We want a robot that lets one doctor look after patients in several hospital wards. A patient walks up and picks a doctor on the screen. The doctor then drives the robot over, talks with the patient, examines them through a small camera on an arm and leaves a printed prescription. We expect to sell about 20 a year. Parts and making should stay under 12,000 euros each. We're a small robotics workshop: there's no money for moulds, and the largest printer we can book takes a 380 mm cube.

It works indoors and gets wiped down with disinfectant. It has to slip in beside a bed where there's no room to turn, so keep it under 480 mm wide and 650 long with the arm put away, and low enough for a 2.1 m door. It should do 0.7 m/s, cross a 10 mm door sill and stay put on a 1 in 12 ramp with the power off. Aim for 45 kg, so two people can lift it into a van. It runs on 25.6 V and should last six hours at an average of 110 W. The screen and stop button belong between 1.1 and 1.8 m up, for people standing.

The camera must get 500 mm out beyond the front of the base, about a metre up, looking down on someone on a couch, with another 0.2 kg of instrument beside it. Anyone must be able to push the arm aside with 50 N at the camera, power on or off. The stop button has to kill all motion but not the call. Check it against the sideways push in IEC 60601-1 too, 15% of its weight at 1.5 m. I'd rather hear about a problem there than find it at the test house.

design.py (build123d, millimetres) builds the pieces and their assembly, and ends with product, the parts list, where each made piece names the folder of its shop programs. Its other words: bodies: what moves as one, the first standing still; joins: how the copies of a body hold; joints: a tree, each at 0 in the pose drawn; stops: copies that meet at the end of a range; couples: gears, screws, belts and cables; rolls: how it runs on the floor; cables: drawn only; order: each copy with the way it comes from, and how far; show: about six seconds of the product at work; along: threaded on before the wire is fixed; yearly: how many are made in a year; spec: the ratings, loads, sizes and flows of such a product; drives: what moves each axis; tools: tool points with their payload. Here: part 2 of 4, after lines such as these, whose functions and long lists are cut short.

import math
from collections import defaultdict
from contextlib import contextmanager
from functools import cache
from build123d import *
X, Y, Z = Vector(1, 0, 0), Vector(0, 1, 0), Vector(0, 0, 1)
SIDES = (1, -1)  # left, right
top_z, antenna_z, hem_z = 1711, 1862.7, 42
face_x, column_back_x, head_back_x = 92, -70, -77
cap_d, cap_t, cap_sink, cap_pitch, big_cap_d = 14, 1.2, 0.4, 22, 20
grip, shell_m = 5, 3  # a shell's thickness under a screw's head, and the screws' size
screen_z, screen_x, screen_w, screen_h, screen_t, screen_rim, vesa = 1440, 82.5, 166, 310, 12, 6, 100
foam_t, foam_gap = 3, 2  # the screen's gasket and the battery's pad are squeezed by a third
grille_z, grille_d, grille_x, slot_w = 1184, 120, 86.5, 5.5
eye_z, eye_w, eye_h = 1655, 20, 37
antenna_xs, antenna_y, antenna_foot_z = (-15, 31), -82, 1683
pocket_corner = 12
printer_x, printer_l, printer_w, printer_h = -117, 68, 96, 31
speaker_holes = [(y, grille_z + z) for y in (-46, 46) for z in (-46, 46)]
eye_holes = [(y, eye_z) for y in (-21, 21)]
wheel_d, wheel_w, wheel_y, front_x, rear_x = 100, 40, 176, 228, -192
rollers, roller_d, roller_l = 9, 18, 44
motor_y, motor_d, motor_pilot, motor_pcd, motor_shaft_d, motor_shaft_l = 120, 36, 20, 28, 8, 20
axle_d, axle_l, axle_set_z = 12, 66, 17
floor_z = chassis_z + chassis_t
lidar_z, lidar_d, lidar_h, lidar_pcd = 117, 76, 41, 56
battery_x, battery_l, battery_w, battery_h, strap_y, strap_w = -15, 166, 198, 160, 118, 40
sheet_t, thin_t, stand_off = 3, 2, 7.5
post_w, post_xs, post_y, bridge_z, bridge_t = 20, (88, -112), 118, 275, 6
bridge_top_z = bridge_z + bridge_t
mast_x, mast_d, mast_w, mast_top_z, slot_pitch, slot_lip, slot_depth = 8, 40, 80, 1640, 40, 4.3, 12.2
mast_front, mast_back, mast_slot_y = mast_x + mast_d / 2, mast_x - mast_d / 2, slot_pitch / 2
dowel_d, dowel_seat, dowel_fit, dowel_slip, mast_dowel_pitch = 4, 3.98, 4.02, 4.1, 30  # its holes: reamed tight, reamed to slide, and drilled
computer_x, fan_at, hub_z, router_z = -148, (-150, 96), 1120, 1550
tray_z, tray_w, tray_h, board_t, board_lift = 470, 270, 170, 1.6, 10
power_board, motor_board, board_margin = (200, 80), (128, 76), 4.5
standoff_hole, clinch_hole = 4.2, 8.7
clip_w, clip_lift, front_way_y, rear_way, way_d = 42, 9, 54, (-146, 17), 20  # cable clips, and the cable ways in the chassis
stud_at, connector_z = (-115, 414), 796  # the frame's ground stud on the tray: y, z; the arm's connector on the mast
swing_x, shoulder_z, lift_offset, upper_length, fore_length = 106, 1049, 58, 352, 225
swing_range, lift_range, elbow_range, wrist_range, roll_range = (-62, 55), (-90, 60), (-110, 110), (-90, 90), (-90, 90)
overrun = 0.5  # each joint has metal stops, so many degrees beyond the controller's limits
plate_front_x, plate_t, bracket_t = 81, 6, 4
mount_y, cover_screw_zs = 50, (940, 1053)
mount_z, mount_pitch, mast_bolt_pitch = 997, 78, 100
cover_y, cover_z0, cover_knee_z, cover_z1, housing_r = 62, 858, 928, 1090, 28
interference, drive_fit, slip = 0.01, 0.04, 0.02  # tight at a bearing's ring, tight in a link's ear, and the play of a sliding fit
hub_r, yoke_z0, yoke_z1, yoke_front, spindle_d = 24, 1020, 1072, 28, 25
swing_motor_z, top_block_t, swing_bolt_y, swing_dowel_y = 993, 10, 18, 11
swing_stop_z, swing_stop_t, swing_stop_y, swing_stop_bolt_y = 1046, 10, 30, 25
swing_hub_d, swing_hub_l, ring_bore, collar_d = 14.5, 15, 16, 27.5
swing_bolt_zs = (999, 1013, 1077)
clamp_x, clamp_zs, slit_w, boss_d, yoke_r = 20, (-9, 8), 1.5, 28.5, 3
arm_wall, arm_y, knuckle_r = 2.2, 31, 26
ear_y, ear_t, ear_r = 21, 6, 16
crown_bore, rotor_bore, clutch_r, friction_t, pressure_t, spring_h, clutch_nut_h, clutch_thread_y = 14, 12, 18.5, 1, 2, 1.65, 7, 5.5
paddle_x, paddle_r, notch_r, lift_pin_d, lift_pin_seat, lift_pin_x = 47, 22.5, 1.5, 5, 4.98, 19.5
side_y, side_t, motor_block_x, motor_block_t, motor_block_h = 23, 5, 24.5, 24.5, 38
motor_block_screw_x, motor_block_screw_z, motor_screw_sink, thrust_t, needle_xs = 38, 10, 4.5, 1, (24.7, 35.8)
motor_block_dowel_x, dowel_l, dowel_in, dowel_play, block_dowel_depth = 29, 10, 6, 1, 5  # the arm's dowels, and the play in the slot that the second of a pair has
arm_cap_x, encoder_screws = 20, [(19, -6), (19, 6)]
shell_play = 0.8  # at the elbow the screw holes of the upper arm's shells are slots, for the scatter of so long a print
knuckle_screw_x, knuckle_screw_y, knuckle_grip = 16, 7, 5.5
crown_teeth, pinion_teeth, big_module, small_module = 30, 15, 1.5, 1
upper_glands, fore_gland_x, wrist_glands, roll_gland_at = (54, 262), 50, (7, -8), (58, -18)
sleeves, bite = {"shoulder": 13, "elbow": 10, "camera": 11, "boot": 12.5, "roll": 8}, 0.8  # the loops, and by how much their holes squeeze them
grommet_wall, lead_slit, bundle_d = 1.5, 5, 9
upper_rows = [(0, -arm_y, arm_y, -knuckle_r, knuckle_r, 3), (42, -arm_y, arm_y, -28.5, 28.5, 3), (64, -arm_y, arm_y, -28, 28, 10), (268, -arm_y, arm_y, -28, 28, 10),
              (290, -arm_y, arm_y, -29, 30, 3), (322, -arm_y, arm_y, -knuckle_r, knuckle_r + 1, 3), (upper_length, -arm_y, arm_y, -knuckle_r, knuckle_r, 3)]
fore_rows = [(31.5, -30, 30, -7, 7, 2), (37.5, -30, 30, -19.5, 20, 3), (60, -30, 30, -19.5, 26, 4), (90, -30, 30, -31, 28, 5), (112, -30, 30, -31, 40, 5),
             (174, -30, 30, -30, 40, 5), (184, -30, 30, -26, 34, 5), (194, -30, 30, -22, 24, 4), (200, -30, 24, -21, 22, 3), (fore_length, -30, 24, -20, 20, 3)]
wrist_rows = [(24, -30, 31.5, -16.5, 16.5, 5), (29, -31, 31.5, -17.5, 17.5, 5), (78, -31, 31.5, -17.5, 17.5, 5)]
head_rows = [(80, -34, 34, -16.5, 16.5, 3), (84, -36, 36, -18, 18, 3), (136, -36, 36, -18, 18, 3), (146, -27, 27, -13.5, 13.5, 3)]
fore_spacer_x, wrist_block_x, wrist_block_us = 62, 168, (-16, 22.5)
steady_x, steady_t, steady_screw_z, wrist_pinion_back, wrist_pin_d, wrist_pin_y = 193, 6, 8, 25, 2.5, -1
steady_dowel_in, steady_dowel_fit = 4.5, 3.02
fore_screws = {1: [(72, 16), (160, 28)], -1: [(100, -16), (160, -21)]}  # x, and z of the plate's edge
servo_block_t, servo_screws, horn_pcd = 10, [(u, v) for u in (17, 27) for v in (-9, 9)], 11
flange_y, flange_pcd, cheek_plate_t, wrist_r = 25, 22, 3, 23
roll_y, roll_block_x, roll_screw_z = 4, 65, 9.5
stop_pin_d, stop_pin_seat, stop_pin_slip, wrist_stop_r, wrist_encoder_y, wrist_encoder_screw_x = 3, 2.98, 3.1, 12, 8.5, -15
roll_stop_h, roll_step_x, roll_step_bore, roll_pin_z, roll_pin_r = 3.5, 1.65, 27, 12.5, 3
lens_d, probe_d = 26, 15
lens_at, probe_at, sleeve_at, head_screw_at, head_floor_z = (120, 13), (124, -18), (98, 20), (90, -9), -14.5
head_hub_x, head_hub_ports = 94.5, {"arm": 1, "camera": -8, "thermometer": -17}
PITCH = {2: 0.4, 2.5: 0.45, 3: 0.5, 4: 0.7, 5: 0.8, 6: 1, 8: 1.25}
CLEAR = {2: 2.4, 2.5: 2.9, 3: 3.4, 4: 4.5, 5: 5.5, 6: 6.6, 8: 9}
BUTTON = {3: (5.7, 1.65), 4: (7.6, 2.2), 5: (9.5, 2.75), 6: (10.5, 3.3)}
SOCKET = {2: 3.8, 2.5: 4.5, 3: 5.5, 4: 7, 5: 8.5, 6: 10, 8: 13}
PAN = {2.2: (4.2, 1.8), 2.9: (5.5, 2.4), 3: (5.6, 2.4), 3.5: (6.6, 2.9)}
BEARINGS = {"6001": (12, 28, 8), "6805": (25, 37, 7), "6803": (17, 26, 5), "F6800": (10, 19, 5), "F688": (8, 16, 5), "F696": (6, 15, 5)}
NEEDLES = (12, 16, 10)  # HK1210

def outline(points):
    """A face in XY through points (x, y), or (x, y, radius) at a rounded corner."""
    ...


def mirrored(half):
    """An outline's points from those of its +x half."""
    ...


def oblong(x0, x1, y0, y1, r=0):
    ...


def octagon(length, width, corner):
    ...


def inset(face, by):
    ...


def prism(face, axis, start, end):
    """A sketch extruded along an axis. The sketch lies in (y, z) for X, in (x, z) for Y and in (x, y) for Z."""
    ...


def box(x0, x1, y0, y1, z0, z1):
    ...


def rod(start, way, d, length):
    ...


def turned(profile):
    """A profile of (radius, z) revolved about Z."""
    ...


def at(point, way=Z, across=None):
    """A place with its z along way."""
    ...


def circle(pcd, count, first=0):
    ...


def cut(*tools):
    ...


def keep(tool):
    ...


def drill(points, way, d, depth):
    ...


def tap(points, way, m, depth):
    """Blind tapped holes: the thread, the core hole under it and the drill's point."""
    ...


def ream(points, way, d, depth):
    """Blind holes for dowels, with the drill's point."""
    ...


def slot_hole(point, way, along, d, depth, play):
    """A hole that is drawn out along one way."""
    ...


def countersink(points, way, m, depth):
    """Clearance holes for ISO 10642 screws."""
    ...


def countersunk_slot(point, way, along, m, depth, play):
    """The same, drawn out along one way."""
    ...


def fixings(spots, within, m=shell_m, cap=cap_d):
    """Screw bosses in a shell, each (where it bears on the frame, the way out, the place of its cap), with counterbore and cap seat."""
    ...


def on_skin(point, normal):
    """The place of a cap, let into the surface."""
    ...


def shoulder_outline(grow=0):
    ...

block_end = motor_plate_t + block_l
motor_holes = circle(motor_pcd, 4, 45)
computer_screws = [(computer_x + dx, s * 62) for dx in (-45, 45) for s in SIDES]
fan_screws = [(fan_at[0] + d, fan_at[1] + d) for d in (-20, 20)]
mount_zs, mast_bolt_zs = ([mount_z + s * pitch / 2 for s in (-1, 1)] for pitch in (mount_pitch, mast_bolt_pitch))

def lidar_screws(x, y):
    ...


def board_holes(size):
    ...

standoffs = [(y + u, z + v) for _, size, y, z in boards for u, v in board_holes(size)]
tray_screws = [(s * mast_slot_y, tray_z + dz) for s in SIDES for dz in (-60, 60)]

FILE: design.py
def make_electronics_tray():
    with BuildPart() as p:
        add(prism(oblong(-tray_w / 2, tray_w / 2, tray_z - tray_h / 2, tray_z + tray_h / 2, 6), X, mast_back - thin_t, mast_back))
        drill([(mast_back, y, z) for y, z in tray_screws], -X, CLEAR[5], thin_t)
        drill([(mast_back, y, z) for y, z in standoffs], -X, standoff_hole, thin_t)
        drill([(mast_back, *stud_at)], -X, 3, thin_t)  # for an M3 clinch stud
    return p.part


def board(size):
    with BuildPart() as p:
        with BuildSketch():
            RectangleRounded(*size, 2)
            with Locations(board_holes(size)):
                Circle(1.6, mode=Mode.SUBTRACT)
        extrude(amount=board_t)
    return p.part


def make_power_board(): return board(power_board)
def make_wheel_board(): return board(motor_board)
def make_arm_board(): return board(motor_board)


# ======== Arm ========
# Its plates, blocks, shafts and gears lie under the shells
# Each link has its joint at the origin, its length along x and its hinge along y.

mount_bolts, mount_dowels, cover_screws = ([(s * mount_y, z) for s in SIDES for z in zs] for zs in (mount_zs, [mount_z], cover_screw_zs))
swing_dowel_zs = sum(swing_bolt_zs[:2]) / 2, swing_bolt_zs[2]
swing_dowels = [(s * swing_dowel_y, z) for s in SIDES for z in swing_dowel_zs]
swing_bolts = [(s * swing_bolt_y, z) for s in SIDES for z in swing_bolt_zs] + [(s * swing_stop_bolt_y, swing_stop_z) for s in SIDES]
swing_hub_z, magnet_z = swing_motor_z + 5, yoke_z1 + BEARINGS["6805"][2] + 1.5
swing_encoder_screws = [(swing_x, s * 21) for s in SIDES]
top_block_z = yoke_z1 + top_block_t
gland_at = (swing_x - 3, 0, cover_z0)
seats = {kind: round(d - interference, 2) for kind, (_, d, _) in BEARINGS.items()}
needle_seat = NEEDLES[1] - 0.03  # R6, as a drawn cup asks in aluminium
swing_pilot = motor_pilot + slip  # H7, for the swing motor's spigot
knuckle_screws = {s: [(x, y, s * z) for u, y, z in spots for x in (u, upper_length - u)] for s, spots in (
    (1, [(knuckle_screw_x, side_y + side_t / 2, ear_r), (motor_block_screw_x, knuckle_screw_y, motor_block_h / 2)]), (-1, [(motor_block_screw_x, knuckle_screw_y, motor_block_h / 2)]))}
plate_dowel_slot, *plate_dowels = [(x, side_y + side_t, s * motor_block_screw_z) for x in (motor_block_dowel_x, upper_length - motor_block_dowel_x) for s in (-1, 1)]
motor_block_end = motor_block_x + motor_block_t
plate_inside = ear_y - ear_t
crown_back = plate_inside - friction_t
crown_front, lift_pin_y = 7, ear_t / 2 - ear_y
clutch_nut_y = pressure_t + spring_h - crown_front


def stop_face(span, side, half, along):
    """A point of the face that a pin or a flank, half wide, meets beyond the lower (-1) or upper (1) end of a range."""
    return Vector(along, side * half).rotate(Axis.Z, span[side > 0] + side * overrun)


def swept(span, half, r):
    """Where that pin or flank passes outside radius r, from stop to stop."""
    spots = [stop_face(span, -1, half, 0), stop_face(span, -1, half, 60), Vector(120, 0).rotate(Axis.Z, sum(span) / 2), stop_face(span, 1, half, 60), stop_face(span, 1, half, 0)]
    return (outline([(spot.X, spot.Y) for spot in spots]) - Face(Wire.make_circle(r))).face()


def make_shoulder_plate():
    """Dowels line up both swing blocks on its front, and hang it on the bracket."""
    with BuildPart() as p:
        add(prism(outline(mirrored([(cover_y - 2, cover_screw_zs[0] - 12, 6), (cover_y - 2, top_block_z + 1, 26)])), X, plate_front_x - plate_t, plate_front_x))
        for spots, d in ((mount_bolts, clinch_hole), (swing_bolts, CLEAR[4]), (cover_screws, shell_m), (mount_dowels + swing_dowels, dowel_seat)):
            drill([(plate_front_x, y, z) for y, z in spots], -X, d, plate_t)
    return p.part


def block_dowels(z):
    """A reamed hole and a slot in a swing block's back."""
    ream([(plate_front_x - swing_x, swing_dowel_y, z)], X, dowel_fit, block_dowel_depth)
    slot_hole((plate_front_x - swing_x, -swing_dowel_y, z), X, Y, dowel_fit, block_dowel_depth, dowel_play)


def pillow(z0, z1):
    """A bearing block that stands off the shoulder plate, round about the swing axis."""
    return prism(outline([(plate_front_x - swing_x, -hub_r), (hub_r, -hub_r, hub_r), (hub_r, hub_r, hub_r), (plate_front_x - swing_x, hub_r)]), Z, z0, z1)


def make_lower_swing_block():
    """Holds the lower 6805 bearing; the swing motor hangs from its floor, centred by a pilot that is bored in line with the seat."""
    d, width, floor, back, pilot = seats["6805"], BEARINGS["6805"][2], swing_motor_z + 4, plate_front_x - swing_x, swing_pilot / 2
    with BuildPart() as p:
        add(pillow(swing_motor_z, yoke_z0))
        cut(turned([(0, swing_motor_z), (pilot + 0.4, swing_motor_z), (pilot, swing_motor_z + 0.4), (pilot, floor), (17.25, floor), (17.25, yoke_z0 - width),
                    (d / 2, yoke_z0 - width), (d / 2, yoke_z0 - 0.4), (d / 2 + 0.4, yoke_z0), (0, yoke_z0)]))
        drill([(x, y, swing_motor_z) for x, y in motor_holes], Z, CLEAR[3], 4)
        tap([(back, s * swing_bolt_y, z) for s in SIDES for z in swing_bolt_zs[:2]], X, 4, 8)
        block_dowels(swing_dowel_zs[0])
    return p.part


def make_upper_swing_block():
    d, width = seats["6805"], BEARINGS["6805"][2]
    with BuildPart() as p:
        add(pillow(yoke_z1, top_block_z))
        cut(turned([(0, yoke_z1), (d / 2 + 0.4, yoke_z1), (d / 2, yoke_z1 + 0.4), (d / 2, yoke_z1 + width), (16.5, yoke_z1 + width), (16.5, top_block_z), (0, top_block_z)]))
        tap([(plate_front_x - swing_x, s * swing_bolt_y, swing_bolt_zs[2]) for s in SIDES], X, 4, 8)
        block_dowels(swing_dowel_zs[1])
        tap([(0, y, top_block_z) for _, y in swing_encoder_screws], -Z, 2, 5)
    return p.part


def make_swing_stop():
    """Its horns meet the yoke's flanks."""
    back = plate_front_x - swing_x
    with BuildPart() as p:
        add(prism(oblong(back, back + 15, -swing_stop_y, swing_stop_y, 1), Z, swing_stop_z - swing_stop_t / 2, swing_stop_z + swing_stop_t / 2))
        cut(prism(swept(swing_range, ear_y, ear_y), Z, yoke_z0, yoke_z1), rod((0, 0, yoke_z0), Z, 2 * ear_y + 1, yoke_z1 - yoke_z0))
        tap([(back, s * swing_stop_bolt_y, swing_stop_z) for s in SIDES], X, 4, 7.5)
    return p.part


def make_swing_spindle():
    """Its collar stops on the upper bearing. It is not magnetic, for the encoder's magnet in its top, and its foot is bored for the tolerance ring."""
    r, foot, step, collar, floor = (spindle_d - slip) / 2, swing_hub_z, yoke_z0 - 8, magnet_z - 1.5, swing_hub_z + swing_hub_l + 0.5
    bore, pilot = ring_bore / 2, ring_bore / 2 - 0.1
    with BuildPart() as p:
        add(turned([(bore, foot), (10, foot), (10.5, foot + 0.5), (10.5, step - 1), (r - 0.5, step - 1), (r, step - 0.5), (r, collar), (collar_d / 2, collar), (collar_d / 2, magnet_z), (0, magnet_z),
                    (0, floor + 1 + pilot * math.tan(math.radians(31))), (pilot, floor + 1), (pilot, floor), (bore, floor)]))
        drill([(0, 0, magnet_z)], -Z, 6.1, 3)
    return p.part


def d_bore():
    """The section of a bore for a gearmotor's shaft and its flat."""
    return (Face(Wire.make_circle(motor_shaft_d / 2 + slip)) & oblong(-5, 5, -3 - slip, 5)).face()


def make_swing_hub():
    """Bonded on the motor's shaft, it takes the torque by its D bore, and hands it to the spindle through a tolerance ring that slips at 2.5 Nm."""
    r, end = swing_hub_d / 2, swing_hub_l
    with BuildPart() as p:
        add(turned([(0, 0), (r, 0), (r, end - 0.5), (r - 0.5, end), (0, end)]))
        cut(prism(d_bore(), Z, 0, end))
    return p.part


def make_yoke():
    """Clamped on the swing spindle by two screws across a slit. Its ear carries the lift's clutch and shaft, and has the notch for the lift's stop pin."""
    z0, z1, r, tip = yoke_z0 - shoulder_z, yoke_z1 - shoulder_z - 0.1, spindle_d / 2, lift_offset + paddle_r
    half = [(yoke_front - 1, ear_r), (paddle_x, ear_r), (paddle_x, paddle_r), (tip, paddle_r, paddle_r)]
    notch = swept(lift_range, lift_pin_d / 2, clutch_r)
    notch = notch.fillet_2d(notch_r, [v for v in notch.vertices() if Vector(v).length < paddle_r])
    with BuildPart() as p:
        add(prism(outline([(-ear_y, -ear_y, ear_y), (yoke_front, -ear_y), (yoke_front, ear_y, yoke_r), (-ear_y, ear_y, ear_y)]), Z, z0 + 1, z1 - 1))
        add(rod((0, 0, z0), Z, boss_d, z1 - z0))
        add(prism(outline(half + [(x, -z, *corner) for x, z, *corner in half[::-1]]), Y, -ear_y, ear_t - ear_y))
        cut(prism(Pos(lift_offset, 0) * notch, Y, -ear_y, 0))
        cut(turned([(0, z0), (r, z0), (r, z1 - 0.4), (r + 0.4, z1), (0, z1)]), box(0, yoke_front, -slit_w / 2, slit_w / 2, z0, z1))
        drill([(clamp_x, ear_y, z) for z in clamp_zs], -Y, 8, 9)
        drill([(clamp_x, ear_y, z) for z in clamp_zs], -Y, CLEAR[4], ear_y)
        drill([(clamp_x, 0, z) for z in clamp_zs], -Y, 4, ear_y)
        shaft_seat(lift_offset)
    return p.part


def shaft_seat(x):
    """A reamed hole, countersunk for the joint shaft's head."""
    r = crown_bore / 2
    cut(at((x, -ear_y, 0), Y) * turned([(0, 0), (r + 2, 0), (r, 2), (r, ear_t), (0, ear_t)]))


def cover_spots():
    return [((plate_front_x, y, z), X, on_skin((face_x, y, z), X)) for y, z in cover_screws]


def make_shoulder_cover():
    """The shield in the column's front, with the swing motor's housing and the brow over the yoke."""
    drum = lambda r, back: outline([(back, -r), (swing_x + r, -r, r), (swing_x + r, r, r), (back, r)])
    with BuildPart() as p:
        add(prism(shoulder_outline(), X, face_x - 3, face_x))
        housing = prism(drum(housing_r, face_x - 1), Z, cover_z0 + 1, yoke_z0)
        add(housing.fillet(2.5, [e for e in housing.faces().sort_by(Axis.Z)[0].edges() if e.center().X > face_x]))
        for s in SIDES:  # the housing flares into the shield
            add(prism(outline([(face_x - 1, s * (housing_r + 7)), (face_x, s * (housing_r + 7)), (face_x, s * housing_r, 7), (face_x + 7, s * housing_r), (face_x + 7, s * (housing_r - 1)), (face_x - 1, s * (housing_r - 1))]),
                      Z, cover_z0 + 4, yoke_z0))
        add(prism(drum(housing_r, face_x - 1), Z, yoke_z1, yoke_z1 + 8))
        cut(prism(drum(hub_r + 0.8, 60), Z, cover_z0 + 5, top_block_z + 4.5))
        cut(box(60, 140, -34, 34, yoke_z0, yoke_z1))
        add(box(face_x - 1, face_x + 6, mount_y - 6, mount_y + 6, 1024, 1036))
        fixings(cover_spots(), box(0, face_x - 1, -100, 100, cover_z0, cover_z1), cap=big_cap_d)
        drill([gland_at], Z, sleeves["shoulder"] - bite, 6)
        cut(box(0, gland_at[0], -bundle_d / 2, bundle_d / 2, cover_z0, cover_z0 + 6))  # the loop is laid in from behind, with its plug on
    return p.part


def make_shoulder_lid():
    drum = lambda r, back: outline([(back, -r), (swing_x + r, -r, r), (swing_x + r, r, r), (back, r)])
    with BuildPart() as p:
        add(prism(drum(housing_r - 1.2, face_x + 0.2), Z, yoke_z1 + 8, cover_z1))
        chamfer([e for e in p.faces().sort_by(Axis.Z)[-1].edges() if e.center().X > face_x + 1], 2.5)
        cut(prism(drum(hub_r + 0.6, 60), Z, yoke_z1, top_block_z + 4.5))
    return p.part


def make_joint_shaft():
    """Pressed into its ear up to the head. The crown gear can slip on it, and the clutch's nut screws onto it; an F6800 bearing slides onto each end, with retaining compound."""
    r, seat, tight, body, rotor = (BEARINGS["F6800"][0] - slip) / 2, crown_bore / 2, (crown_bore + drive_fit) / 2, (crown_bore - slip) / 2, (rotor_bore - slip) / 2
    end, collar = side_y + 4, side_y - 1
    with BuildPart() as p:
        add(turned([(0, -end), (r - 0.5, -end), (r, 0.5 - end), (r, -collar), (6.4, -collar), (6.4, -ear_y), (seat + 1.7, -ear_y), (seat + 1.7, 0.3 - ear_y), (tight, seat + 2 - tight - ear_y),
                    (tight, -plate_inside - 0.5), (body, -plate_inside), (body, clutch_thread_y - 0.7), (body - 0.7, clutch_thread_y), (rotor, clutch_thread_y), (rotor, collar), (r, collar), (r, end - 0.5), (r - 0.5, end), (0, end)]))
    return p.part


def make_arm_plate():
    """A side of the upper arm, with a bearing at each end and a slot for the wires. Its outer face is +y.
    On the left it takes the motor blocks' dowels in two holes; turned over, on the right, in the third hole and the short slot."""
    ends = lambda spots: [(x, side_y + side_t, z) for u, z in spots for x in (u, upper_length - u)]
    with BuildPart() as p:
        add(prism(oblong(-ear_r, upper_length + ear_r, -ear_r, ear_r, ear_r), Y, side_y, side_y + side_t))
        cut(prism(oblong(47, upper_length - 47, -8, 8, 8), Y, side_y, side_y + side_t))
        drill(ends([(0, 0)]), -Y, seats["F6800"], side_t)
        drill(plate_dowels, -Y, dowel_fit, side_t)
        slot_hole(plate_dowel_slot, -Y, X, dowel_fit, side_t, dowel_play)
        drill(ends([(arm_cap_x, 0)]), -Y, 3, side_t)
        drill(ends(encoder_screws), -Y, 2.5, side_t)
        countersink(ends([(motor_block_screw_x, s * motor_block_screw_z) for s in SIDES]), -Y, 4, side_t)
        tap([spot for spot in knuckle_screws[1] if spot[1] > side_y], -Z, 2.5, 5.5)
    return p.part


def make_motor_block():
    """Spaces the upper arm's plates, lines up their bearings by two dowels on one axis, and holds a gearmotor and the two needle bearings that keep the teeth's force off its shaft. Its z runs along the arm."""
    r, pilot = needle_seat / 2, motor_pilot / 2 + 0.05
    with BuildPart() as p:
        with BuildSketch(Plane.XY.offset(motor_block_x)):
            Rectangle(2 * side_y, motor_block_h)
        extrude(amount=motor_block_t)
        cut(turned([(0, motor_block_x), (r + 0.4, motor_block_x), (r, motor_block_x + 0.4), (r, motor_block_end - 2.2), (pilot, motor_block_end - 2.2), (pilot, motor_block_end), (0, motor_block_end)]))
        drill([(x, y, motor_block_x) for x, y in motor_holes], Z, CLEAR[3], motor_block_t)
        drill([(x, y, motor_block_x) for x, y in motor_holes], Z, 6, motor_screw_sink)
        drill([(lift_pin_y, 0, motor_block_x)], Z, lift_pin_seat, motor_block_t)  # at the elbow it stays empty: there the block's own edges meet the spine
        for s in SIDES:
            tap([(s * side_y, v * motor_block_screw_z, motor_block_screw_x) for v in SIDES], X * -s, 4, 8.5)
            ream([(s * side_y, motor_block_screw_z, motor_block_dowel_x)], X * -s, dowel_seat, dowel_in + 0.5)
            tap([(knuckle_screw_y, s * motor_block_h / 2, motor_block_screw_x)], Y * -s, 2.5, 5.5)
    return p.part


def limb(rows, depth=0, ends=("flat", "flat")):
    """A limb through chamfered sections, so far under its surface. An end is flat, open, or round about the hinge."""
    def section(k, half=0):
        x, y0, y1, z0, z1, c = rows[k]
        near = rows[max(k - 1, 0)], rows[min(k + 1, len(rows) - 1)]
        by = [depth * min(math.hypot(1, (near[1][i] - near[0][i]) / (near[1][0] - near[0][0])), 1.35) if 0 < k < len(rows) - 1 else depth for i in range(1, 5)]
        y0, y1, z0, z1, c = y0 + by[0], y1 - by[1], z0 + by[2], z1 - by[3], c - 0.6 * depth
        x += {0: 1, len(rows) - 1: -1}.get(k, 0) * depth * {"flat": 1, "open": -1, "round": 0}[ends[k > 0]]
        low = [(y0, 0), (y1, 0)] if half else [(y0, z0 + c), (y0 + c, z0), (y1 - c, z0), (y1, z0 + c)]
        return Wire.make_polygon([(x, y, z) for y, z in low + [(y1, z1 - c), (y1 - c, z1), (y0 + c, z1), (y0, z1 - c)]])
    body = Solid.make_loft([section(k) for k in range(len(rows))], ruled=True)
    for k, way, end in ((0, -1, ends[0]), (len(rows) - 1, 1, ends[1])):
        if end == "round":
            body += Solid.revolve(Face(section(k, 1)), 180, Axis((rows[k][0], 0, 0), Y * way))
    return body


@cache
def upper_arm_skin():
    """Both knuckles are closed drums; the next link's plate leaves each through a slot."""
    with BuildPart() as p:
        add(limb(upper_rows, 0, ("round", "round")) - limb(upper_rows, arm_wall, ("round", "round")))
        y0, y1 = -ear_y - 1, ear_t - ear_y + 1
        cut(box(-40, 18, y0, y1, -40, 0), box(-40, 9, y0, y1, 0, 40), box(upper_length - 30, upper_length + 40, y0, y1, -40, 40))
        for s in SIDES:
            spots = [(x, s * arm_y, 0) for x in (arm_cap_x, upper_length - arm_cap_x)]
            add([rod((x, s * (side_y + side_t), z), Y * s, 12, 1.5) for x, _, z in spots])
            drill(spots, Y * -s, cap_d + 0.4, cap_sink)
            near, far = [(x, y - s * cap_sink, z) for x, y, z in spots]
            countersink([near], Y * -s, 3, 4)
            countersunk_slot(far, Y * -s, X, 3, 4, shell_play)
        for s, feet in knuckle_screws.items():
            add([rod(foot, Z * s, 7.5, 20) & limb(upper_rows, 1, ("round", "round")) for foot in feet])
            for d, lift in ((CLEAR[2.5], 0), (5, knuckle_grip)):
                drill([(x, y, z + s * lift) for x, y, z in feet[::2]], Z * s, d, 20)
                for x, y, z in feet[1::2]:
                    slot_hole((x, y, z + s * lift), Z * s, X, d, 20, shell_play)
    return p.part


def collar(point, way, d):
    """The collar where a cable loop leaves a shell; it grips the sleeve, and so takes a pull off the wires."""
    add(at(point, way) * turned([(0, -1.5), (d / 2 + 3, -1.5), (d / 2 + 3, 1.5), (d / 2 + 1.5, 3), (0, 3)]))
    drill([Vector(point) + way * 3], -way, d - bite, 7)


DIAGONAL = Rot(0, 45, 0)  # the upper arm's shells lie across the printer's room


def make_upper_arm_shell():
    with BuildPart() as p:
        add(DIAGONAL * (upper_arm_skin() & box(-50, 400, -ear_y + 0.2, 50, -50, 50)))
    return p.part


def make_upper_arm_cover():
    with BuildPart() as p:
        add(DIAGONAL * (upper_arm_skin() & box(-50, 400, -50, -ear_y, -50, 50)))
        for x, loop in zip(upper_glands, ("shoulder", "elbow")):
            drill([(DIAGONAL * Pos(x, -arm_y, 0)).position], Y, sleeves[loop] + 2 * grommet_wall, arm_wall + 1)
    return p.part


def fore_plate(start, side):
    """A side of the forearm, with the wrist's F688 bearing at its end."""
    x, end, y0 = wrist_block_x, 13, min(side * ear_y, side * (ear_y - ear_t))
    add(prism(outline([(start, -ear_r, ear_r if start < 0 else 4), (x - 22, -ear_r, 10), (x - 12, -21, 6), (x + 12, -21, 6), (x + 26, -end, 10), (fore_length + end, -end, end), (fore_length + end, end, end),
                       (x + 27, end, 10), (x + 13, 28, 4), (x - 12, 28, 4), (x - 24, ear_r, 10), (start, ear_r, ear_r if start < 0 else 4)]), Y, y0, y0 + ear_t))
    drill([(fore_length, y0, 0)], Y, seats["F688"], ear_t)
    drill([(fore_spacer_x, y0, 0)], Y, CLEAR[4], ear_t)
    drill([(x + servo_block_t / 2, y0, z) for z in wrist_block_us], Y, CLEAR[3], ear_t)
    countersink(steady_screws(side), Y * -side, 3, ear_t)
    drill([(steady_x + steady_t / 2, y0, 0)], Y, steady_dowel_fit, ear_t)


def steady_screws(side):
    return [(steady_x + steady_t / 2, side * ear_y, s * steady_screw_z) for s in SIDES]


def make_forearm_spine():
    with BuildPart() as p:
        fore_plate(-ear_r, -1)
        add(rod((0, -ear_y, 0), Y, 2 * clutch_r, ear_t))
        shaft_seat(0)
        cut(prism(oblong(84, 128, -8, 8, 8), Y, -ear_y, 0))
    return p.part


def make_forearm_plate():
    """The wrist's stop pin runs round its end, between two shoulders."""
    with BuildPart() as p:
        fore_plate(52, 1)
        cut(prism(Pos(fore_length, 0) * swept(wrist_range, stop_pin_d / 2, wrist_stop_r - stop_pin_d / 2 - 0.3), Y, plate_inside, ear_y))
        drill([(fore_length + wrist_encoder_screw_x, ear_y, 0)], -Y, 2.5, ear_t)
        for s, spots in fore_screws.items():
            tap([(x, ear_y - ear_t / 2, z) for x, z in spots], Z * -s, 3, 7.5)
    return p.part


def servo_block(corner, step=0):
    """Carries a bus servo on its back and a 6803 bearing in its front. Its z is the servo's axis, and the servo lies along its x."""
    d, width, top = seats["6803"], BEARINGS["6803"][2], servo_block_t + step
    add(prism(outline([(-21, -15), (32, -15, corner), (32, 15, corner), (-21, 15)]), Z, 0, top))
    cut(turned([(0, 0), (12, 0), (12, servo_block_t - width), (d / 2, servo_block_t - width), (d / 2, servo_block_t - 0.4), (d / 2 + 0.4, servo_block_t), (0, servo_block_t)]))
    drill([(u, v, 0) for u, v in servo_screws], Z, CLEAR[2.5], top)
    drill([(u, v, top) for u, v in servo_screws], -Z, 5, step + 3)


def make_wrist_block():
    with BuildPart() as p:
        servo_block(2)
        for s in SIDES:
            tap([(u, s * 15, servo_block_t / 2) for u in wrist_block_us], Y * -s, 3, 7)
    return p.part


def make_pinion_steady():
    """Holds an F696 bearing close behind the wrist's pinion, so that the teeth's force stays off the servo. Two dowels on one axis line up the forearm's plates."""
    half = ear_y - ear_t
    with BuildPart() as p:
        with BuildSketch():
            RectangleRounded(2 * steady_screw_z + 9, 2 * half, 1)
            Circle(seats["F696"] / 2, mode=Mode.SUBTRACT)
        extrude(amount=steady_t)
        for s in SIDES:
            tap([(u * steady_screw_z, s * half, steady_t / 2) for u in SIDES], Y * -s, 3, 7)
            ream([(0, s * half, steady_t / 2)], Y * -s, stop_pin_seat, steady_dowel_in + 0.5)
    return p.part


def make_roll_block():
    """The step on its front stops the pin in the roll spindle."""
    with BuildPart() as p:
        servo_block(5, roll_stop_h)
        cut(box(-30, roll_step_x, -20, 20, servo_block_t, 20), rod((0, 0, servo_block_t), Z, roll_step_bore, roll_stop_h))
        tap([(-21, s * roll_screw_z, servo_block_t / 2) for s in SIDES], X, 3, 6)
        tap([(32, 0, servo_block_t / 2)], -X, 3, 7)
    return p.part


def horn_hub(flange_end, beyond):
    """A journal for a 6803 bearing, screwed to a servo's horn; z = 0 is the servo's face."""
    r = (BEARINGS["6803"][0] - slip) / 2
    add(turned([(0, 3), (r - 0.5, 3), (r, 3.5), (r, servo_block_t), (9.75, servo_block_t), (9.75, flange_end)] + beyond))
    drill([(u, v, 3) for u, v in circle(horn_pcd, 4, 45)], Z, CLEAR[2.5], flange_end - 3)


def make_wrist_pinion_shaft():
    r, end = (BEARINGS["F696"][0] - slip) / 2, fore_length - wrist_block_x - 12
    with BuildPart() as p:
        horn_hub(servo_block_t + 2, [(r, servo_block_t + 2), (r, end - 0.5), (r - 0.5, end), (0, end)])
        cut(box(r - 0.5, 4, -4, 4, fore_length - wrist_block_x - wrist_pinion_back, end))
    return p.part


def make_roll_spindle():
    end = head_rows[0][0] - roll_block_x
    with BuildPart() as p:
        horn_hub(end, [(0, end)])
        r = stop_pin_seat / 2
        cut(at((0.5 - roll_pin_r, 0, roll_pin_z), -X) * turned([(0, -r * math.tan(math.radians(31))), (r, 0), (r, 10), (0, 10)]))
    return p.part


def make_wrist_shaft():
    """Its flange carries the wrist's cheek and the stop pin that clocks it; a cross hole takes the crown gear's spring pin. Its z is the forearm's y."""
    r, end = (BEARINGS["F688"][0] - slip) / 2, ear_y - 2
    with BuildPart() as p:
        add(turned([(0, -end), (r - 0.5, -end), (r, 0.5 - end), (r, end), (5, end), (5, ear_y + 0.5), (15, ear_y + 0.5), (15, flange_y), (0, flange_y)]))
        drill([(u, v, flange_y) for u, v in circle(flange_pcd, 4, 45)], -Z, 3, flange_y - ear_y)
        drill([(wrist_stop_r, 0, flange_y)], -Z, stop_pin_seat, flange_y - ear_y)
        drill([(-r - 1, 0, wrist_pin_y)], X, wrist_pin_d, 2 * r + 2)
    return p.part


def fore_spots(side):
    """The screws of a forearm shell, in the edge of the forearm plate."""
    spots = []
    for x, z in fore_screws[side]:
        a, b = next((a, b) for a, b in zip(fore_rows, fore_rows[1:]) if a[0] <= x < b[0])
        i, y = 4 if side > 0 else 3, ear_y - ear_t / 2
        slope = (b[i] - a[i]) / (b[0] - a[0])
        spots.append(((x, y, z), Z * side, on_skin((x, y, a[i] + slope * (x - a[0])), Vector(-slope, 0, 1) * side)))
    return spots


def forearm_shell(side):
    ends = ("flat", "round")
    with BuildPart() as p:
        add(limb(fore_rows, 0, ends) - limb(fore_rows, arm_wall, ends))
        cut(box(0, 42, -ear_y - 0.5, ear_t - ear_y + 0.5, -ear_r - 0.5, ear_r + 0.5))
        drill([(fore_length, ear_y, 0)], Y, 31.5, 5)
        collar((fore_gland_x, fore_rows[0][1], 0), -Y, sleeves["elbow"])
        collar((fore_length - 2, fore_rows[0][1], wrist_glands[side < 0]), -Y, sleeves["camera" if side > 0 else "roll"])
        cut(box(fore_length - 2 - lead_slit / 2, fore_length - 2 + lead_slit / 2, -40, -26, 0, wrist_glands[side < 0]))  # the loop is laid in from the seam
        keep(box(0, 300, -50, 50, side * 0.15, side * 60))
        fixings(fore_spots(side), limb(fore_rows, 1, ends))
    return p.part


def make_forearm_top(): return forearm_shell(1)
def make_forearm_bottom(): return forearm_shell(-1)

def make_wrist_cheek():
    with BuildPart() as p:
        add(prism(outline([(-ear_r, -ear_r, ear_r), (14, -ear_r, 10), (22, -14, 10), (roll_block_x + servo_block_t + 1, -14, 2), (roll_block_x + servo_block_t + 1, 14, 2), (22, 14, 10), (14, ear_r, 10), (-ear_r, ear_r, ear_r)]),
                  Y, flange_y, flange_y + cheek_plate_t))
        drill([(u, flange_y, v) for u, v in circle(flange_pcd, 4, 45)], Y, CLEAR[3], cheek_plate_t)
        drill([(wrist_stop_r, flange_y, 0)], Y, stop_pin_slip, cheek_plate_t)
        countersink([(roll_block_x + servo_block_t / 2, flange_y + cheek_plate_t, s * roll_screw_z) for s in SIDES], -Y, 3, cheek_plate_t)
    return p.part


def make_wrist_cover():
    """The cheek's cover: a disc with four caps that tapers to the head."""
    end, outer, half, inner = wrist_rows[-1][0], wrist_rows[-1][2], wrist_rows[-1][4], flange_y - 0.4
    with BuildPart() as p:
        add(prism(outline([(-wrist_r, -wrist_r, wrist_r), (5, -wrist_r, 40), (58, -half, 40), (end, -half), (end, half), (58, half, 40), (5, wrist_r, 40), (-wrist_r, wrist_r, wrist_r)]), Y, inner, outer))
        chamfer([e for e in p.faces().sort_by(Axis.Y)[-1].edges() if e.center().X < end - 1], 1.5)
        add(rod((44, outer - 2.5, 9), X, 10, end - 44) - box(0, 100, 0, outer - 1, -50, 50))
        cut(prism(outline([(-17, -17, 17), (15, -17), (23, -15.3), (end + 1, -15.3), (end + 1, 15.3), (23, 15.3), (15, 17), (-17, 17, 17)]), Y, inner, flange_y + cheek_plate_t))
        spots = [(u, outer, v) for u, v in circle(flange_pcd, 4, 45)]
        drill(spots, -Y, 6.5, 4)
        drill(spots, -Y, cap_d + 0.4, cap_sink)
    return p.part


def make_wrist_shell():
    with BuildPart() as p:
        add(limb(wrist_rows) - limb(wrist_rows, arm_wall, ("flat", "open")))
        keep(box(0, 100, -50, flange_y - 0.6, -50, 50))
        x, side = roll_block_x + servo_block_t / 2, wrist_rows[-1][1]
        add(rod((x, roll_y - 32, 0), -Y, 10, 1.5))
        countersink([(x, side, 0)], Y, 3, 4)
        drill([(*roll_gland_at, -20)], Z, sleeves["roll"] + 2 * grommet_wall, 6)
    return p.part


lens_screws = [(lens_at[0] + u, lens_at[1] + v) for u, v in ((-15, -15), (13, 15))]


def make_camera_base():
    """Floor and back of the examination head, screwed through the roll spindle to the servo's horn."""
    back, (sx, sz) = head_rows[0][0], head_screw_at
    with BuildPart() as p:
        add(limb(head_rows) & box(0, 200, -50, 50, -50, head_floor_z))
        add(limb(head_rows, arm_wall + 0.3, ("open", "flat")) & box(back, back + 5, -31.5, 31.5, head_floor_z - 1, 50))
        add([box(back + 1, sx + 4, s * 24, s * 31.5, head_floor_z - 1, sz + 4) for s in SIDES])
        add([rod((x, y, head_floor_z - 1), Z, 5.5, 7) for x, y in lens_screws])
        drill([(x, y, head_floor_z + 6) for x, y in lens_screws], -Z, 1.7, 6.5)
        drill([(back, u, v) for u, v in circle(horn_pcd, 4, 45)], X, CLEAR[2.5], 5)
        drill([(*lens_at, -20)], Z, lens_d + 0.4, 8)
        drill([(*probe_at, -20)], Z, probe_d + 0.2, 8)
        for s in SIDES:
            drill([(sx, s * 31.5, sz)], Y * -s, 1.7, 6)
    return p.part


def make_camera_cover():
    (sx, sz), (_, _, y, _, top, _) = head_screw_at, head_rows[1]
    with BuildPart() as p:
        add(limb(head_rows) - limb(head_rows, arm_wall, ("open", "flat")))
        keep(box(0, 200, -50, 50, head_floor_z + 0.2, 50))
        cut(box(0, sx, -31.8, 31.8, head_floor_z, 0))
        for s in SIDES:
            add(rod((sx, s * 31.6, sz), Y * s, 8, 3))
            drill([(sx, s * y, sz)], Y * -s, 4.8, 2.4)
            drill([(sx, s * y, sz)], Y * -s, 2.5, 5)
        drill([(*sleeve_at, top)], -Z, sleeves["boot"] - bite, 4)
    return p.part


# ======== Bought parts, modelled to their outside sizes ========

def thread(d, start, end, male=False, pitch=None):
    return {"male": male, "d": d, "pitch": pitch or PITCH[d], "from": list(start), "to": list(end)}


def hexagon(flats, z0, z1):
    return prism(outline(circle(flats / math.cos(math.radians(30)), 6)), Z, z0, z1)


def screw(standard):
    """A standard screw by its name, such as "ISO7380 M4x8"."""
    kind, size = standard.split()
    m, length = (float(v) for v in size.lstrip("M").split("x"))
    r, key = m / 2, 0.62 * m
    shank = [(0, -length), (0.78 * r, -length), (r, 0.12 * m - length)]
    if kind == "ISO7380":
        d, top = BUTTON[m]
        head = [(r, 0), (d / 2, 0), (d / 2, 0.45 * top, 0.25 * top), (0.21 * d, top)]
    elif kind == "ISO4762":
        head, top = [(r, 0), (SOCKET[m] / 2, 0), (SOCKET[m] / 2, m, 0.1 * m)], m
    elif kind == "ISO10642":
        head, top = [(r, -0.62 * m), (1.12 * m, 0)], 0
    elif kind == "ISO4026":
        head, top, key = [(r, 0)], 0, m / 2
    else:
        d, top = PAN[m]
        head = [(r, 0), (d / 2, 0), (d / 2, top, 0.5 * top)]
    with BuildPart() as p:
        add(turned(shank + head + [(0, top)]))
        cut(hexagon(key, top - 0.4 * m, top + 1))
    return p.part


def ring(bore, d, z0, z1):
    return turned([(bore / 2, z0), (d / 2, z0), (d / 2, z1), (bore / 2, z1)])


def nut(m, flats, height):
    return hexagon(flats, 0, height) - rod((0, 0, 0), Z, m, height)


def inner_ring(kind):
    bore, d, width = BEARINGS[kind]
    return ring(bore, bore + 0.32 * (d - bore), 0, width)


def outer_ring(kind):
    """With its shields, and the flange of an F type."""
    bore, d, width = BEARINGS[kind]
    shield, race, r = bore / 2 + 0.16 * (d - bore) + 0.2, d / 2 - 0.16 * (d - bore), d / 2
    outside = [(r + 1, 0), (r + 1, 1), (r, 1)] if kind[0] == "F" else [(r, 0)]
    return turned([(shield, 0.3), (race, 0.3), (race, 0), *outside, (r, width), (race, width), (race, width - 0.3), (shield, width - 0.3)])


def gearmotor(gearhead, motor, tail):
    """Planetary gearhead, motor, and the cap over encoder and brake; the shaft leaves along +z, and the cap's socket faces +x."""
    r, end = motor_d / 2, gearhead + motor + tail
    with BuildPart() as p:
        add(turned([(4.1, 2), (motor_pilot / 2, 2), (motor_pilot / 2, 0), (r, 0), (r, -gearhead), (r - 1, -gearhead), (r - 1, -gearhead - 2), (r - 0.2, -gearhead - 2), (r - 0.2, tail - end), (r - 2, tail - end),
                    (r - 2, -end, 1.5), (0, -end), (0, -12.2), (4.1, -12.2)]))
        drill([(x, y, 0) for x, y in motor_holes], -Z, 3, 7)
        sockets([(r - 2, 0, motor_socket - end)], X, (13, 12))
    return p.part


def motor_shaft():
    return rod((0, 0, -12), Z, motor_shaft_d, motor_shaft_l + 12) - box(-5, 5, -5, -3, 3, motor_shaft_l + 1)


def bevel_gear(module, teeth, mate, hub):
    """A straight bevel gear of 20 degrees with its apex at the origin; hub closes its profile from the heel round to the toe."""
    cone, toe, pressure = math.atan2(teeth, mate), 0.7, math.radians(20)
    heel, up = Vector(module * teeth / 2, 0, module * mate / 2), Vector(math.cos(cone), 0, -math.sin(cone))
    pitch_r, involute = heel.X / math.cos(cone), lambda a: math.tan(a) - a
    flank = []
    for r in (pitch_r + h * module for h in (-1.4, -0.5, 0, 0.5, 0.9)):
        half = (math.pi / 4 - 0.05) * module / pitch_r + involute(pressure) - involute(math.acos(min(pitch_r * math.cos(pressure) / r, 1)))
        flank.append((r * math.cos(half) - pitch_r, r * math.sin(half)))
    section = [heel + up * h + Y * t for h, t in flank + [(h, -t) for h, t in flank[::-1]]]
    tooth = Solid.make_loft([Wire.make_polygon([v * k for v in section]) for k in (toe + 0.01, 0.99)], ruled=True)
    root = heel - up * 1.2 * module
    with BuildPart() as p:
        add(turned([(root.X * toe, root.Z * toe), (root.X, root.Z), *hub(root, root * toe)]))
        add([Rot(0, 0, 360 * k / teeth) * tooth for k in range(teeth)])
    return p.part


wrist_crown_back, wrist_hub_end, wrist_pinion_set = 12, -3, 21


def crown_gear():
    """Squeezed between the friction ring and the pressure washer; the nut is set so that it slips at the joint's peak torque."""
    return bevel_gear(big_module, crown_teeth, pinion_teeth, lambda heel, toe: [(heel.X, crown_back), (crown_bore / 2, crown_back), (crown_bore / 2, crown_front), (14, crown_front), (14, toe.Z)])


def disc_spring():
    """As squeezed to a quarter of its cone of 0.65."""
    return turned([(7.1, spring_h - 1.5), (14, 0), (14, 1.5), (7.1, spring_h)])


def pinion():
    """Its D bore takes the motor's shaft, and its ground hub is the needle bearings' raceway."""
    x, r, end = motor_block_x - thrust_t, (NEEDLES[0] - interference) / 2, needle_xs[1] + NEEDLES[2]
    gear = bevel_gear(big_module, pinion_teeth, crown_teeth, lambda heel, toe: [(9, x), (r, x), (r, end - 0.5), (r - 0.5, end), (0, end), (0, toe.Z)])
    return gear - prism(d_bore(), Z, 0, end)


def wrist_crown():
    gear = bevel_gear(small_module, crown_teeth, pinion_teeth, lambda heel, toe: [(heel.X, 10), (7, 10), (7, wrist_crown_back), (4, wrist_crown_back), (4, wrist_hub_end), (7.5, wrist_hub_end), (7.5, toe.Z)])
    return gear - rod((-8, 0, -wrist_pin_y), X, wrist_pin_d, 16)


def wrist_pinion():
    """Its D bore carries the torque; a set screw keeps it in mesh."""
    end = wrist_pinion_back
    gear = bevel_gear(small_module, pinion_teeth, crown_teeth, lambda heel, toe: [(6, heel.Z), (6, end - 0.5), (4.3, end - 0.5), (4.3, end), (3, end), (3, toe.Z)])
    return gear + (rod((0, 0, 12), Z, 7, end - 12) & box(2.5, 4, -4, 4, 0, end)) - rod((0, 0, wrist_pinion_set), X, 3, 7)


def servo():
    with BuildPart() as p:
        add(prism(oblong(-12.5, 32.5, -12.35, 12.35, 3), Z, -35, 0))
        drill([(0, 0, 0)], -Z, 20.4, 4.2)
        drill([(u, v, 0) for u, v in servo_screws], -Z, 2.5, 7)
        sockets([(0, 0, -35)], -Z, (9, 6))
        sockets([(roll_y - roll_gland_at[1], 12.35, roll_gland_at[0] - roll_block_x)], Y, (6, 9))
    return p.part


def servo_horn():
    return rod((0, 0, -4), Z, 20, 7) - [rod((u, v, 3), -Z, 2.5, 5) for u, v in circle(horn_pcd, 4, 45)]


def joint_encoder():
    with BuildPart() as p:
        add(rod((0, 15.5, 0), Y, 26, 6))
        add(prism(oblong(11.5, 24, -10, 10, 2), Y, side_y - 4, side_y))
        drill([(0, 15, 0)], Y, 16.2, 8)
        drill([(x, 18, z) for x, z in encoder_screws] + [(arm_cap_x, 18, 0)], Y, 3.2, 6)
    return p.part


def wrist_encoder():
    y, x = wrist_encoder_y, wrist_encoder_screw_x
    with BuildPart() as p:
        add([rod((0, y, 0), Y, 20, 5), box(x + 2.5, -7, y + 2, y + 5, -4, 4), prism(oblong(x - 4, -9.4, -4, 4, 2), Y, plate_inside - 2.5, plate_inside)])
        drill([(0, y, 0)], Y, 10.6, 5)
        drill([(x, plate_inside, 0)], -Y, CLEAR[2.5], 2.5)
    return p.part


def swing_encoder():
    with BuildPart() as p:
        add(prism(outline(mirrored([(4, -23.6, 2), (10, -10, 4), (10, 10, 4), (4, 23.6, 2)])), Z, 0, board_t))
        add(box(-2.5, 2.5, -2.5, 2.5, -0.9, 0))
        drill([(0, y, 0) for _, y in swing_encoder_screws], Z, CLEAR[2], 2)
    return p.part


wheel_z = wheel_y - motor_y


def roller_places(hand):
    """Roller 1 is on the floor; each roller's own z is its axis."""
    return [Rot(0, 0, 360 * k / rollers) * at((0, roller_d / 2 - wheel_d / 2, wheel_z), (hand, 0, 1), Y) for k in range(rollers)]


def roller():
    centre = (wheel_d - roller_d) / 2
    end = wheel_d / 2 - math.hypot(centre, roller_l / 2 / math.sqrt(2))
    with BuildPart() as p:
        with BuildSketch(Plane.XZ):
            with BuildLine():
                ThreePointArc((end, -roller_l / 2), (roller_d / 2, 0), (end, roller_l / 2))
                Polyline((end, roller_l / 2), (2, roller_l / 2), (2, -roller_l / 2), (end, -roller_l / 2))
            make_face()
        revolve(axis=Axis.Z)
    return p.part


def wheel_hub(hand):
    """Two star plates that hold the rollers' pins, on a hub with a D bore."""
    inner, outer, tip, end = wheel_z - wheel_w / 2 + 1.5, wheel_z + wheel_w / 2 - 1.5, roller_l / 2 + 0.3, axle_l + 0.5
    fork = [rod((0, 0, -tip - 1), Z, 4, 2 * tip + 2)] + [prism(oblong(-3.6, 19, -3.6, 3.6, 3), Z, s * tip, s * (tip + 2.4)) for s in SIDES]
    with BuildPart() as p:
        add(turned([(0, block_end - 2), (8.5, block_end - 2), (8.5, inner), (30, inner), (30, inner + 3), (14, inner + 3), (14, outer - 3), (30, outer - 3), (30, outer), (11, outer), (11, end), (0, end)]))
        add([place * part for place in roller_places(hand) for part in fork])
        cut(rod((0, 0, 0), Z, axle_d, 100) - box(-7, 7, axle_d / 2 - 1, 7, block_end + 6.5, 100))
    return p.part


def lidar():
    r = lidar_d / 2
    with BuildPart() as p:
        add(turned([(0, 0), (r, 0), (r, 19), (r - 2, 19), (r - 2, 21), (r - 0.5, 21), (r - 0.5, lidar_h, 4), (0, lidar_h)]))
        drill([(x, y, 0) for x, y in lidar_screws(0, 0)], Z, 3, 7)
    return p.part


def battery():
    with BuildPart() as p:
        add(prism(oblong(-battery_l / 2, battery_l / 2, -battery_w / 2, battery_w / 2, 8), Z, 0, battery_h))
        sockets([(-battery_l / 2, *battery_port)], -X, (16, 9))  # XT60
    return p.part


def sockets(spots, way, size=(12, 6)):
    """The sockets in a bought unit's case, by the middle of each mouth."""
    cut(*(at(spot, way, Y if way.dot(Y) == 0 else X) * box(-size[0] / 2, size[0] / 2, -size[1] / 2, size[1] / 2, -socket_depth, 1) for spot in spots))


socket_depth, motor_socket, computer_front, battery_port = 3, 9, computer_x + 58.5, (-50, 105)
computer_ports = {name: (computer_front, y, z) for name, y, z in (("supply", 14, 12), ("Arm board", 32, 21), ("Wheel board", -32, 21), ("screen", 20, 31), ("router", 4, 31), ("hub", -12, 31))}
lidar_ports = {"front": (-108, 56, 24), "left": (-160, -56, 20), "right": (-160, -56, 32)}
lane_x = mast_back - sheet_t - clip_lift  # where the cables climb behind the ribs
hub_size, router_size = (104, 44, 22), (110, 75, 26)
hub_ports = {"supply": (46, -56), "computer": (-35, -56), "printer": (-20, -56), "arm": (-46, -56), "speaker": (-45, -12), "camera": (45, -12)}
router_ports = {"supply": (48, -87), "computer": (37, -87), "rear antenna": (-48, -12), "front antenna": (-38, -12)}
screen_ports = {"supply": (84, -120), "computer": (70, -140)}


def computer():
    with BuildPart() as p:
        add(prism(oblong(2 * computer_x - computer_front, computer_front, -56, 56, 8), Z, 0, 40))
        add(prism(oblong(computer_x - 52, computer_x + 52, -68, 68, 4), Z, 0, 2))
        drill([(x, y, 0) for x, y in computer_screws], Z, CLEAR[4], 2)
        sockets(computer_ports.values(), X)
        for port in lidar_ports.values():
            sockets([port], Y * math.copysign(1, port[1]))
    return p.part


def fan():
    with BuildPart() as p:
        add(prism(oblong(-25, 25, -25, 25, 4), Z, 0, 15))
        drill([(0, 0, 0)], Z, 47, 15)
        add([rod((0, 0, 0), Z, 22, 14)] + [Rot(0, 0, 360 * k / 7) * Pos(17, 0, 7) * Rot(35, 0, 0) * box(-7, 7, -5.5, 5.5, -0.5, 0.5) for k in range(7)])
        drill([(x - fan_at[0], y - fan_at[1], 0) for x, y in fan_screws], Z, CLEAR[4], 15)
    return p.part


def mast_box(width, height, depth, ports):
    """A small appliance that hangs on the mast's back by its flange."""
    with BuildPart() as p:
        add(prism(oblong(-width / 2, width / 2, -12 - height, -12, 4), X, mast_back - depth, mast_back))
        add(prism(oblong(-32, 32, -14, 9, 3), X, mast_back - sheet_t, mast_back))
        drill([(mast_back, s * mast_slot_y, 0) for s in SIDES], -X, CLEAR[5], sheet_t)
        for y, z in ports.values():
            sockets([(lane_x, y, z)], Z if z > -height else -Z, (7, 12))
    return p.part


vesa_holes = [(u * vesa / 2, v * vesa / 2) for u in SIDES for v in SIDES]


def screen():
    with BuildPart() as p:
        add(prism(oblong(-screen_w / 2 - screen_rim, screen_w / 2 + screen_rim, -screen_h / 2 - screen_rim, screen_h / 2 + screen_rim, 3), Z, -screen_t, 0))
        drill([(x, y, -screen_t) for x, y in vesa_holes], Z, 4, 8)
        sockets([(x, y, -screen_t) for x, y in screen_ports.values()], -Z, (14, 8))
    return p.part


speaker_ear_x, eye_plate_x = screen_x + foam_gap - 8, face_x - 12


def speaker():
    with BuildPart() as p:
        add(rod((speaker_ear_x + 7.5, 0, grille_z), -X, 116, 34))
        add(prism(oblong(-52, 52, grille_z - 52, grille_z + 52, 6), X, speaker_ear_x - 3, speaker_ear_x))
        drill([(speaker_ear_x, y, z) for y, z in speaker_holes], -X, 3.2, 3)
    return p.part


def head_camera():
    w, h = eye_w / 2 - 0.3, eye_h / 2 - 0.3
    with BuildPart() as p:
        add(prism(oblong(-26, 26, eye_z - 20, eye_z + 20, 3), X, eye_plate_x - 2, eye_plate_x))
        add(prism(oblong(-w, w, eye_z - h, eye_z + h, w), X, eye_plate_x, face_x + 0.5))
        add(at((face_x, 0, eye_z + w - h), X) * turned([(0, 0), (w - 0.5, 0), (w - 0.5, 8, 1), (w - 3, 8), (w - 4, 6.5), (0, 6.5)]))
        drill([(eye_plate_x, y, z) for y, z in eye_holes], -X, 3.2, 2)
    return p.part


def antenna():
    length = antenna_z - antenna_foot_z
    return turned([(0, -11), (5, -11), (5, 0), (6.8, 0), (6.8, 42), (5.6, 54), (5, length, 3), (0, length)])


def stop_switch():
    return turned([(0, -38), (11, -38), (11, 0), (21, 0), (21, 5), (17, 9), (7.1, 9), (7.1, -2), (0, -2)])


def stop_mushroom():
    return turned([(0, 3), (7, 3), (7, 13), (20.5, 13, 1.5), (20.5, 29, 4), (0, 31)])


def power_button():
    return turned([(0, -32), (11, -32), (11, 0), (17.5, 0), (17.5, 1.5), (13, 4), (11, 4), (11, 2.5), (10, 2.5), (10, 3.5), (0, 3.5)])


def charging_socket():
    return turned([(0, -16), (8, -16), (8, 0), (10, 0), (10, 2), (7.5, 2), (7.5, 7), (6, 7), (6, -2), (0, -2)])


def key_switch():
    return turned([(0, -28), (8, -28), (8, 0), (9.5, 0), (9.5, 1.5), (7, 3), (0, 3)]) - box(-3.5, 3.5, -0.8, 0.8, -6, 3)


def arm_socket():
    """On the mast's front, with the leads from the arm board and the hub below, and its keyed mouth above."""
    with BuildPart() as p:
        add([prism(oblong(-28, 28, -9, 9, 3), X, 0, sheet_t), box(0, 22, -13, 13, -16, 16)])
        drill([(0, s * mast_slot_y, 0) for s in SIDES], X, CLEAR[5], sheet_t)
        cut(plug_nose())
    return p.part


def plug_nose():
    return prism(outline([(3, -10), (19, -10), (19, 7), (16, 10), (3, 10)]), Z, 8, 16)


def arm_plug():
    return plug_nose() + prism(oblong(1, 21, -12, 12, 3), Z, 16, 38) + rod((11, 0, 38), Z, bundle_d + 4, 8)


def head_hub():
    with BuildPart() as p:
        add(prism(oblong(head_hub_x - 6.5, head_hub_x + 6.5, -22, 6, 1), Z, head_floor_z, head_floor_z + 6))
        sockets([(head_hub_x, y, head_floor_z + 6) for y in head_hub_ports.values()], Z, (4, 8))
    return p.part


def printer():
    with BuildPart() as p:
        add(prism(octagon(printer_l, printer_w, pocket_corner), Z, 0, printer_h))
        cut(box(-22, -19, -30, 30, printer_h - 5, printer_h))
        drill([(-10, s * 30, 0) for s in SIDES], Z, 3, 7)
    return p.part


def exam_camera():
    x, y, board_z = *lens_at, head_floor_z + 6
    with BuildPart() as p:
        add(Pos(x, y, 0) * turned([(0, -22), (5, -22), (6, -23.5), (10, -23.5), (11, -25), (lens_d / 2, -25), (lens_d / 2, board_z), (16, board_z), (16, board_z + board_t), (8, board_z + board_t), (8, 0), (0, 0)]))
        for u, v in lens_screws:
            add(Pos(x, y, 0) * Rot(0, 0, math.degrees(math.atan2(v - y, u - x))) * prism(oblong(10, math.hypot(u - x, v - y) + 3, -3, 3, 2.5), Z, board_z, board_z + board_t))
        drill([(u, v, board_z) for u, v in lens_screws], Z, 2.5, 2)
    return p.part


def thermometer():
    return turned([(0, -26), (4.5, -26), (5.5, -29), (probe_d / 2, -29), (probe_d / 2, head_floor_z), (10, head_floor_z), (10, head_floor_z + 2), (7, head_floor_z + 2), (7, -4), (0, -4)])


def slot_nut(m):
    """Its spring ball presses on the slot's floor, and keeps it at its height without a screw."""
    return box(-10, 10, -6.5, 6.5, -slot_lip - 5, -slot_lip) + box(-10, 10, -3.9, 3.9, -slot_lip, -1) + Pos(6.5, 0, 2 - slot_depth) * Solid.make_sphere(2) - rod((0, 0, 0), -Z, m, 12)


def dowel(d, length):
    r, end = d / 2, d / 10
    return turned([(0, 0), (r - end, 0), (r, end), (r, length - end), (r - end, length), (0, length)])


def cap(d):
    return turned([(0, 0), (d / 2, 0), (d / 2, cap_t, 0.6), (0, cap_t)])


def cable_clip():
    """A flat clip on an adhesive foot; the cables run along its y."""
    w, top = clip_w / 2, clip_lift + 3.2
    return prism(outline([(-w, 0), (w, 0), (w, top + 1.5, 2), (-w, top + 1.5), (-w, top), (w - 1.5, top, 0.5), (w - 1.5, clip_lift - 3.2), (2 - w, clip_lift - 3.2), (2 - w, 1.5), (-w, 1.5)]), Y, -5, 5)


def loop_grommet(d):
    """Slit along one side: it goes round a loop's sleeve once the plugs have passed the shell's hole, and grips it."""
    bore, hole = (d - bite) / 2, d / 2 + grommet_wall
    return turned([(bore, -arm_wall - 0.7), (hole, -arm_wall - 0.7), (hole + 0.8, -arm_wall), (hole, -arm_wall), (hole, 0), (d / 2 + 3, 0), (d / 2 + 3, 1.5), (hole, 3), (bore, 3)])


def grommet(t):
    r = way_d / 2
    return turned([(r - 2.5, -1.5), (r, -1.5), (r + 0.8, 0), (r, 0), (r, t), (r + 2, t), (r + 2, t + 1.5), (r - 2.5, t + 1.5)])


def edging(way):
    """A rubber strip round a cable way in the bridge."""
    face = oblong(*way)
    return prism(face, Z, bridge_z, bridge_top_z) + prism(inset(face, -2), Z, bridge_top_z, bridge_top_z + 1.5) - prism(inset(face, 1.5), Z, 0, 300)


def ring_terminal():
    return prism(oblong(-3.5, 9, -3.5, 3.5, 3), Z, 0, 0.8) + rod((4, 0, 2), X, 4, 7) - rod((0, 0, 0), Z, 3.2, 1) - rod((4, 0, 2), X, 2, 7)


def bought(shape, name, finish=None, grams=None, threads=None, **more):
    return shape, {"bought": name, **{k: v for k, v in dict(finish=finish, grams=grams, threads=threads).items() if v}, **more}


STEEL, BLACK, GEAR_STEEL = "zinc steel", "black plastic", "case-hardening steel 16MnCr5"
shelf_lift = lidar_z - sheet_t - floor_z
motor_threads = [thread(3, (x, y, 0), (x, y, -7)) for x, y in motor_holes]
MOTORS = {  # gearhead, motor and cap lengths; grams; what is ordered
    "Wheel": ((35, 54, 27), 480, "DC motor 24 V 50 W with 36 mm gearhead 27:1, 2 Nm 155 rpm, with spring-applied brake 0.06 Nm and incremental encoder"),
    "Swing": ((41, 54, 13), 400, "DC motor 24 V 15 W with 36 mm gearhead 516:1, 6 Nm 8 rpm, with incremental encoder"),
    "Lift": ((46, 54, 27), 500, "DC motor 24 V 20 W with 36 mm gearhead 516:1, 8 Nm 10 rpm, with spring-applied brake and incremental encoder"),
    "Elbow": ((41, 50, 27), 460, "DC motor 24 V 12 W with 36 mm gearhead 264:1, 3.5 Nm 15 rpm, with spring-applied brake and incremental encoder"),
}
SERVO, WHEEL = "bus servo 12 V 345:1, 1 Nm rated 2.9 Nm stall, with 12-bit absolute encoder", "mecanum wheel 100 x 40 with nine polyurethane rollers"
ENCODER, STOP = "hollow-shaft absolute encoder 12 bit 3.3 V", "emergency stop switch 22 mm, twist release, 2 NC 24 V 3 A"
WRIST_ENCODER, CONNECTOR = "hollow-shaft absolute encoder 20 mm, 12 bit 3.3 V", "keyed latching connector, 20 pins 5 A and USB 2.0, flanged socket and cable plug"
BOUGHT = {
    "Left-hand wheel": bought(lambda: wheel_hub(1), WHEEL, "brass", 290), "Right-hand wheel": bought(lambda: wheel_hub(-1), WHEEL, "brass", 290),
    "Wheel roller": bought(roller, WHEEL, "black rubber", 14),
    "Crown gear": bought(crown_gear, "bevel gear module 1.5, 30 teeth, bore 14, case-hardened 58 HRC", "blackened steel", 62, material=GEAR_STEEL),
    "Friction ring": bought(lambda: ring(26, 2 * clutch_r, 0, friction_t), "clutch friction lining 37 x 26 x 1", "dark grey plastic", 1.2, material="phenolic laminate"),
    "Pressure washer": bought(lambda: ring(14.2, 28, 0, pressure_t), "bronze thrust washer 14 x 28 x 2", "bronze", 8, material="phosphor bronze"),
    "Disc spring": bought(disc_spring, "disc spring DIN 2093 A28, 28 x 14.2 x 1.5, free height 2.15", "blackened steel", 5.4, material="spring steel"),
    "Clutch nut": bought(lambda: nut(crown_bore, 21, clutch_nut_h), f"ISO4035 M{crown_bore}x1"),
    "Tolerance ring": bought(lambda: ring(swing_hub_d - slip, ring_bore + slip, 0, 12), "torque-limiting tolerance ring 14.5 x 16 x 12, slips at 2.5 Nm", "steel", 1.5, material="stainless spring steel 301"),
    "Needle bearing": bought(lambda: ring(*NEEDLES[:2], 0, NEEDLES[2]), "drawn-cup needle bearing HK1210 12 x 16 x 10", "steel", 4.6, material="bearing steel 100Cr6"),
    "Thrust washer": bought(lambda: ring(12.2, 18, 0, thrust_t), "bronze thrust washer 12 x 18 x 1", "bronze", 1.2, material="phosphor bronze"),
    "Pinion": bought(pinion, "bevel gear module 1.5, 15 teeth, D bore 8, ground hub 12, case-hardened 58 HRC", "blackened steel", 24, material=GEAR_STEEL),
    "Wrist crown gear": bought(wrist_crown, "bevel gear module 1, 30 teeth, cross-drilled, case-hardened 58 HRC", "blackened steel", 28, material=GEAR_STEEL),
    "Spring pin": bought(lambda: ring(1.5, wrist_pin_d + drive_fit, 0, 14), "slotted spring pin ISO 8752 2.5 x 14", "blackened steel", 0.4, material="spring steel"),
    "Wrist pinion": bought(wrist_pinion, "bevel gear module 1, 15 teeth, D bore 6, case-hardened 58 HRC", "blackened steel", 10, [thread(3, (6, 0, wrist_pinion_set), (3, 0, wrist_pinion_set))], material=GEAR_STEEL),
    "Servo": bought(servo, SERVO, BLACK, 52, [thread(2.5, (u, v, 0), (u, v, -7)) for u, v in servo_screws]),
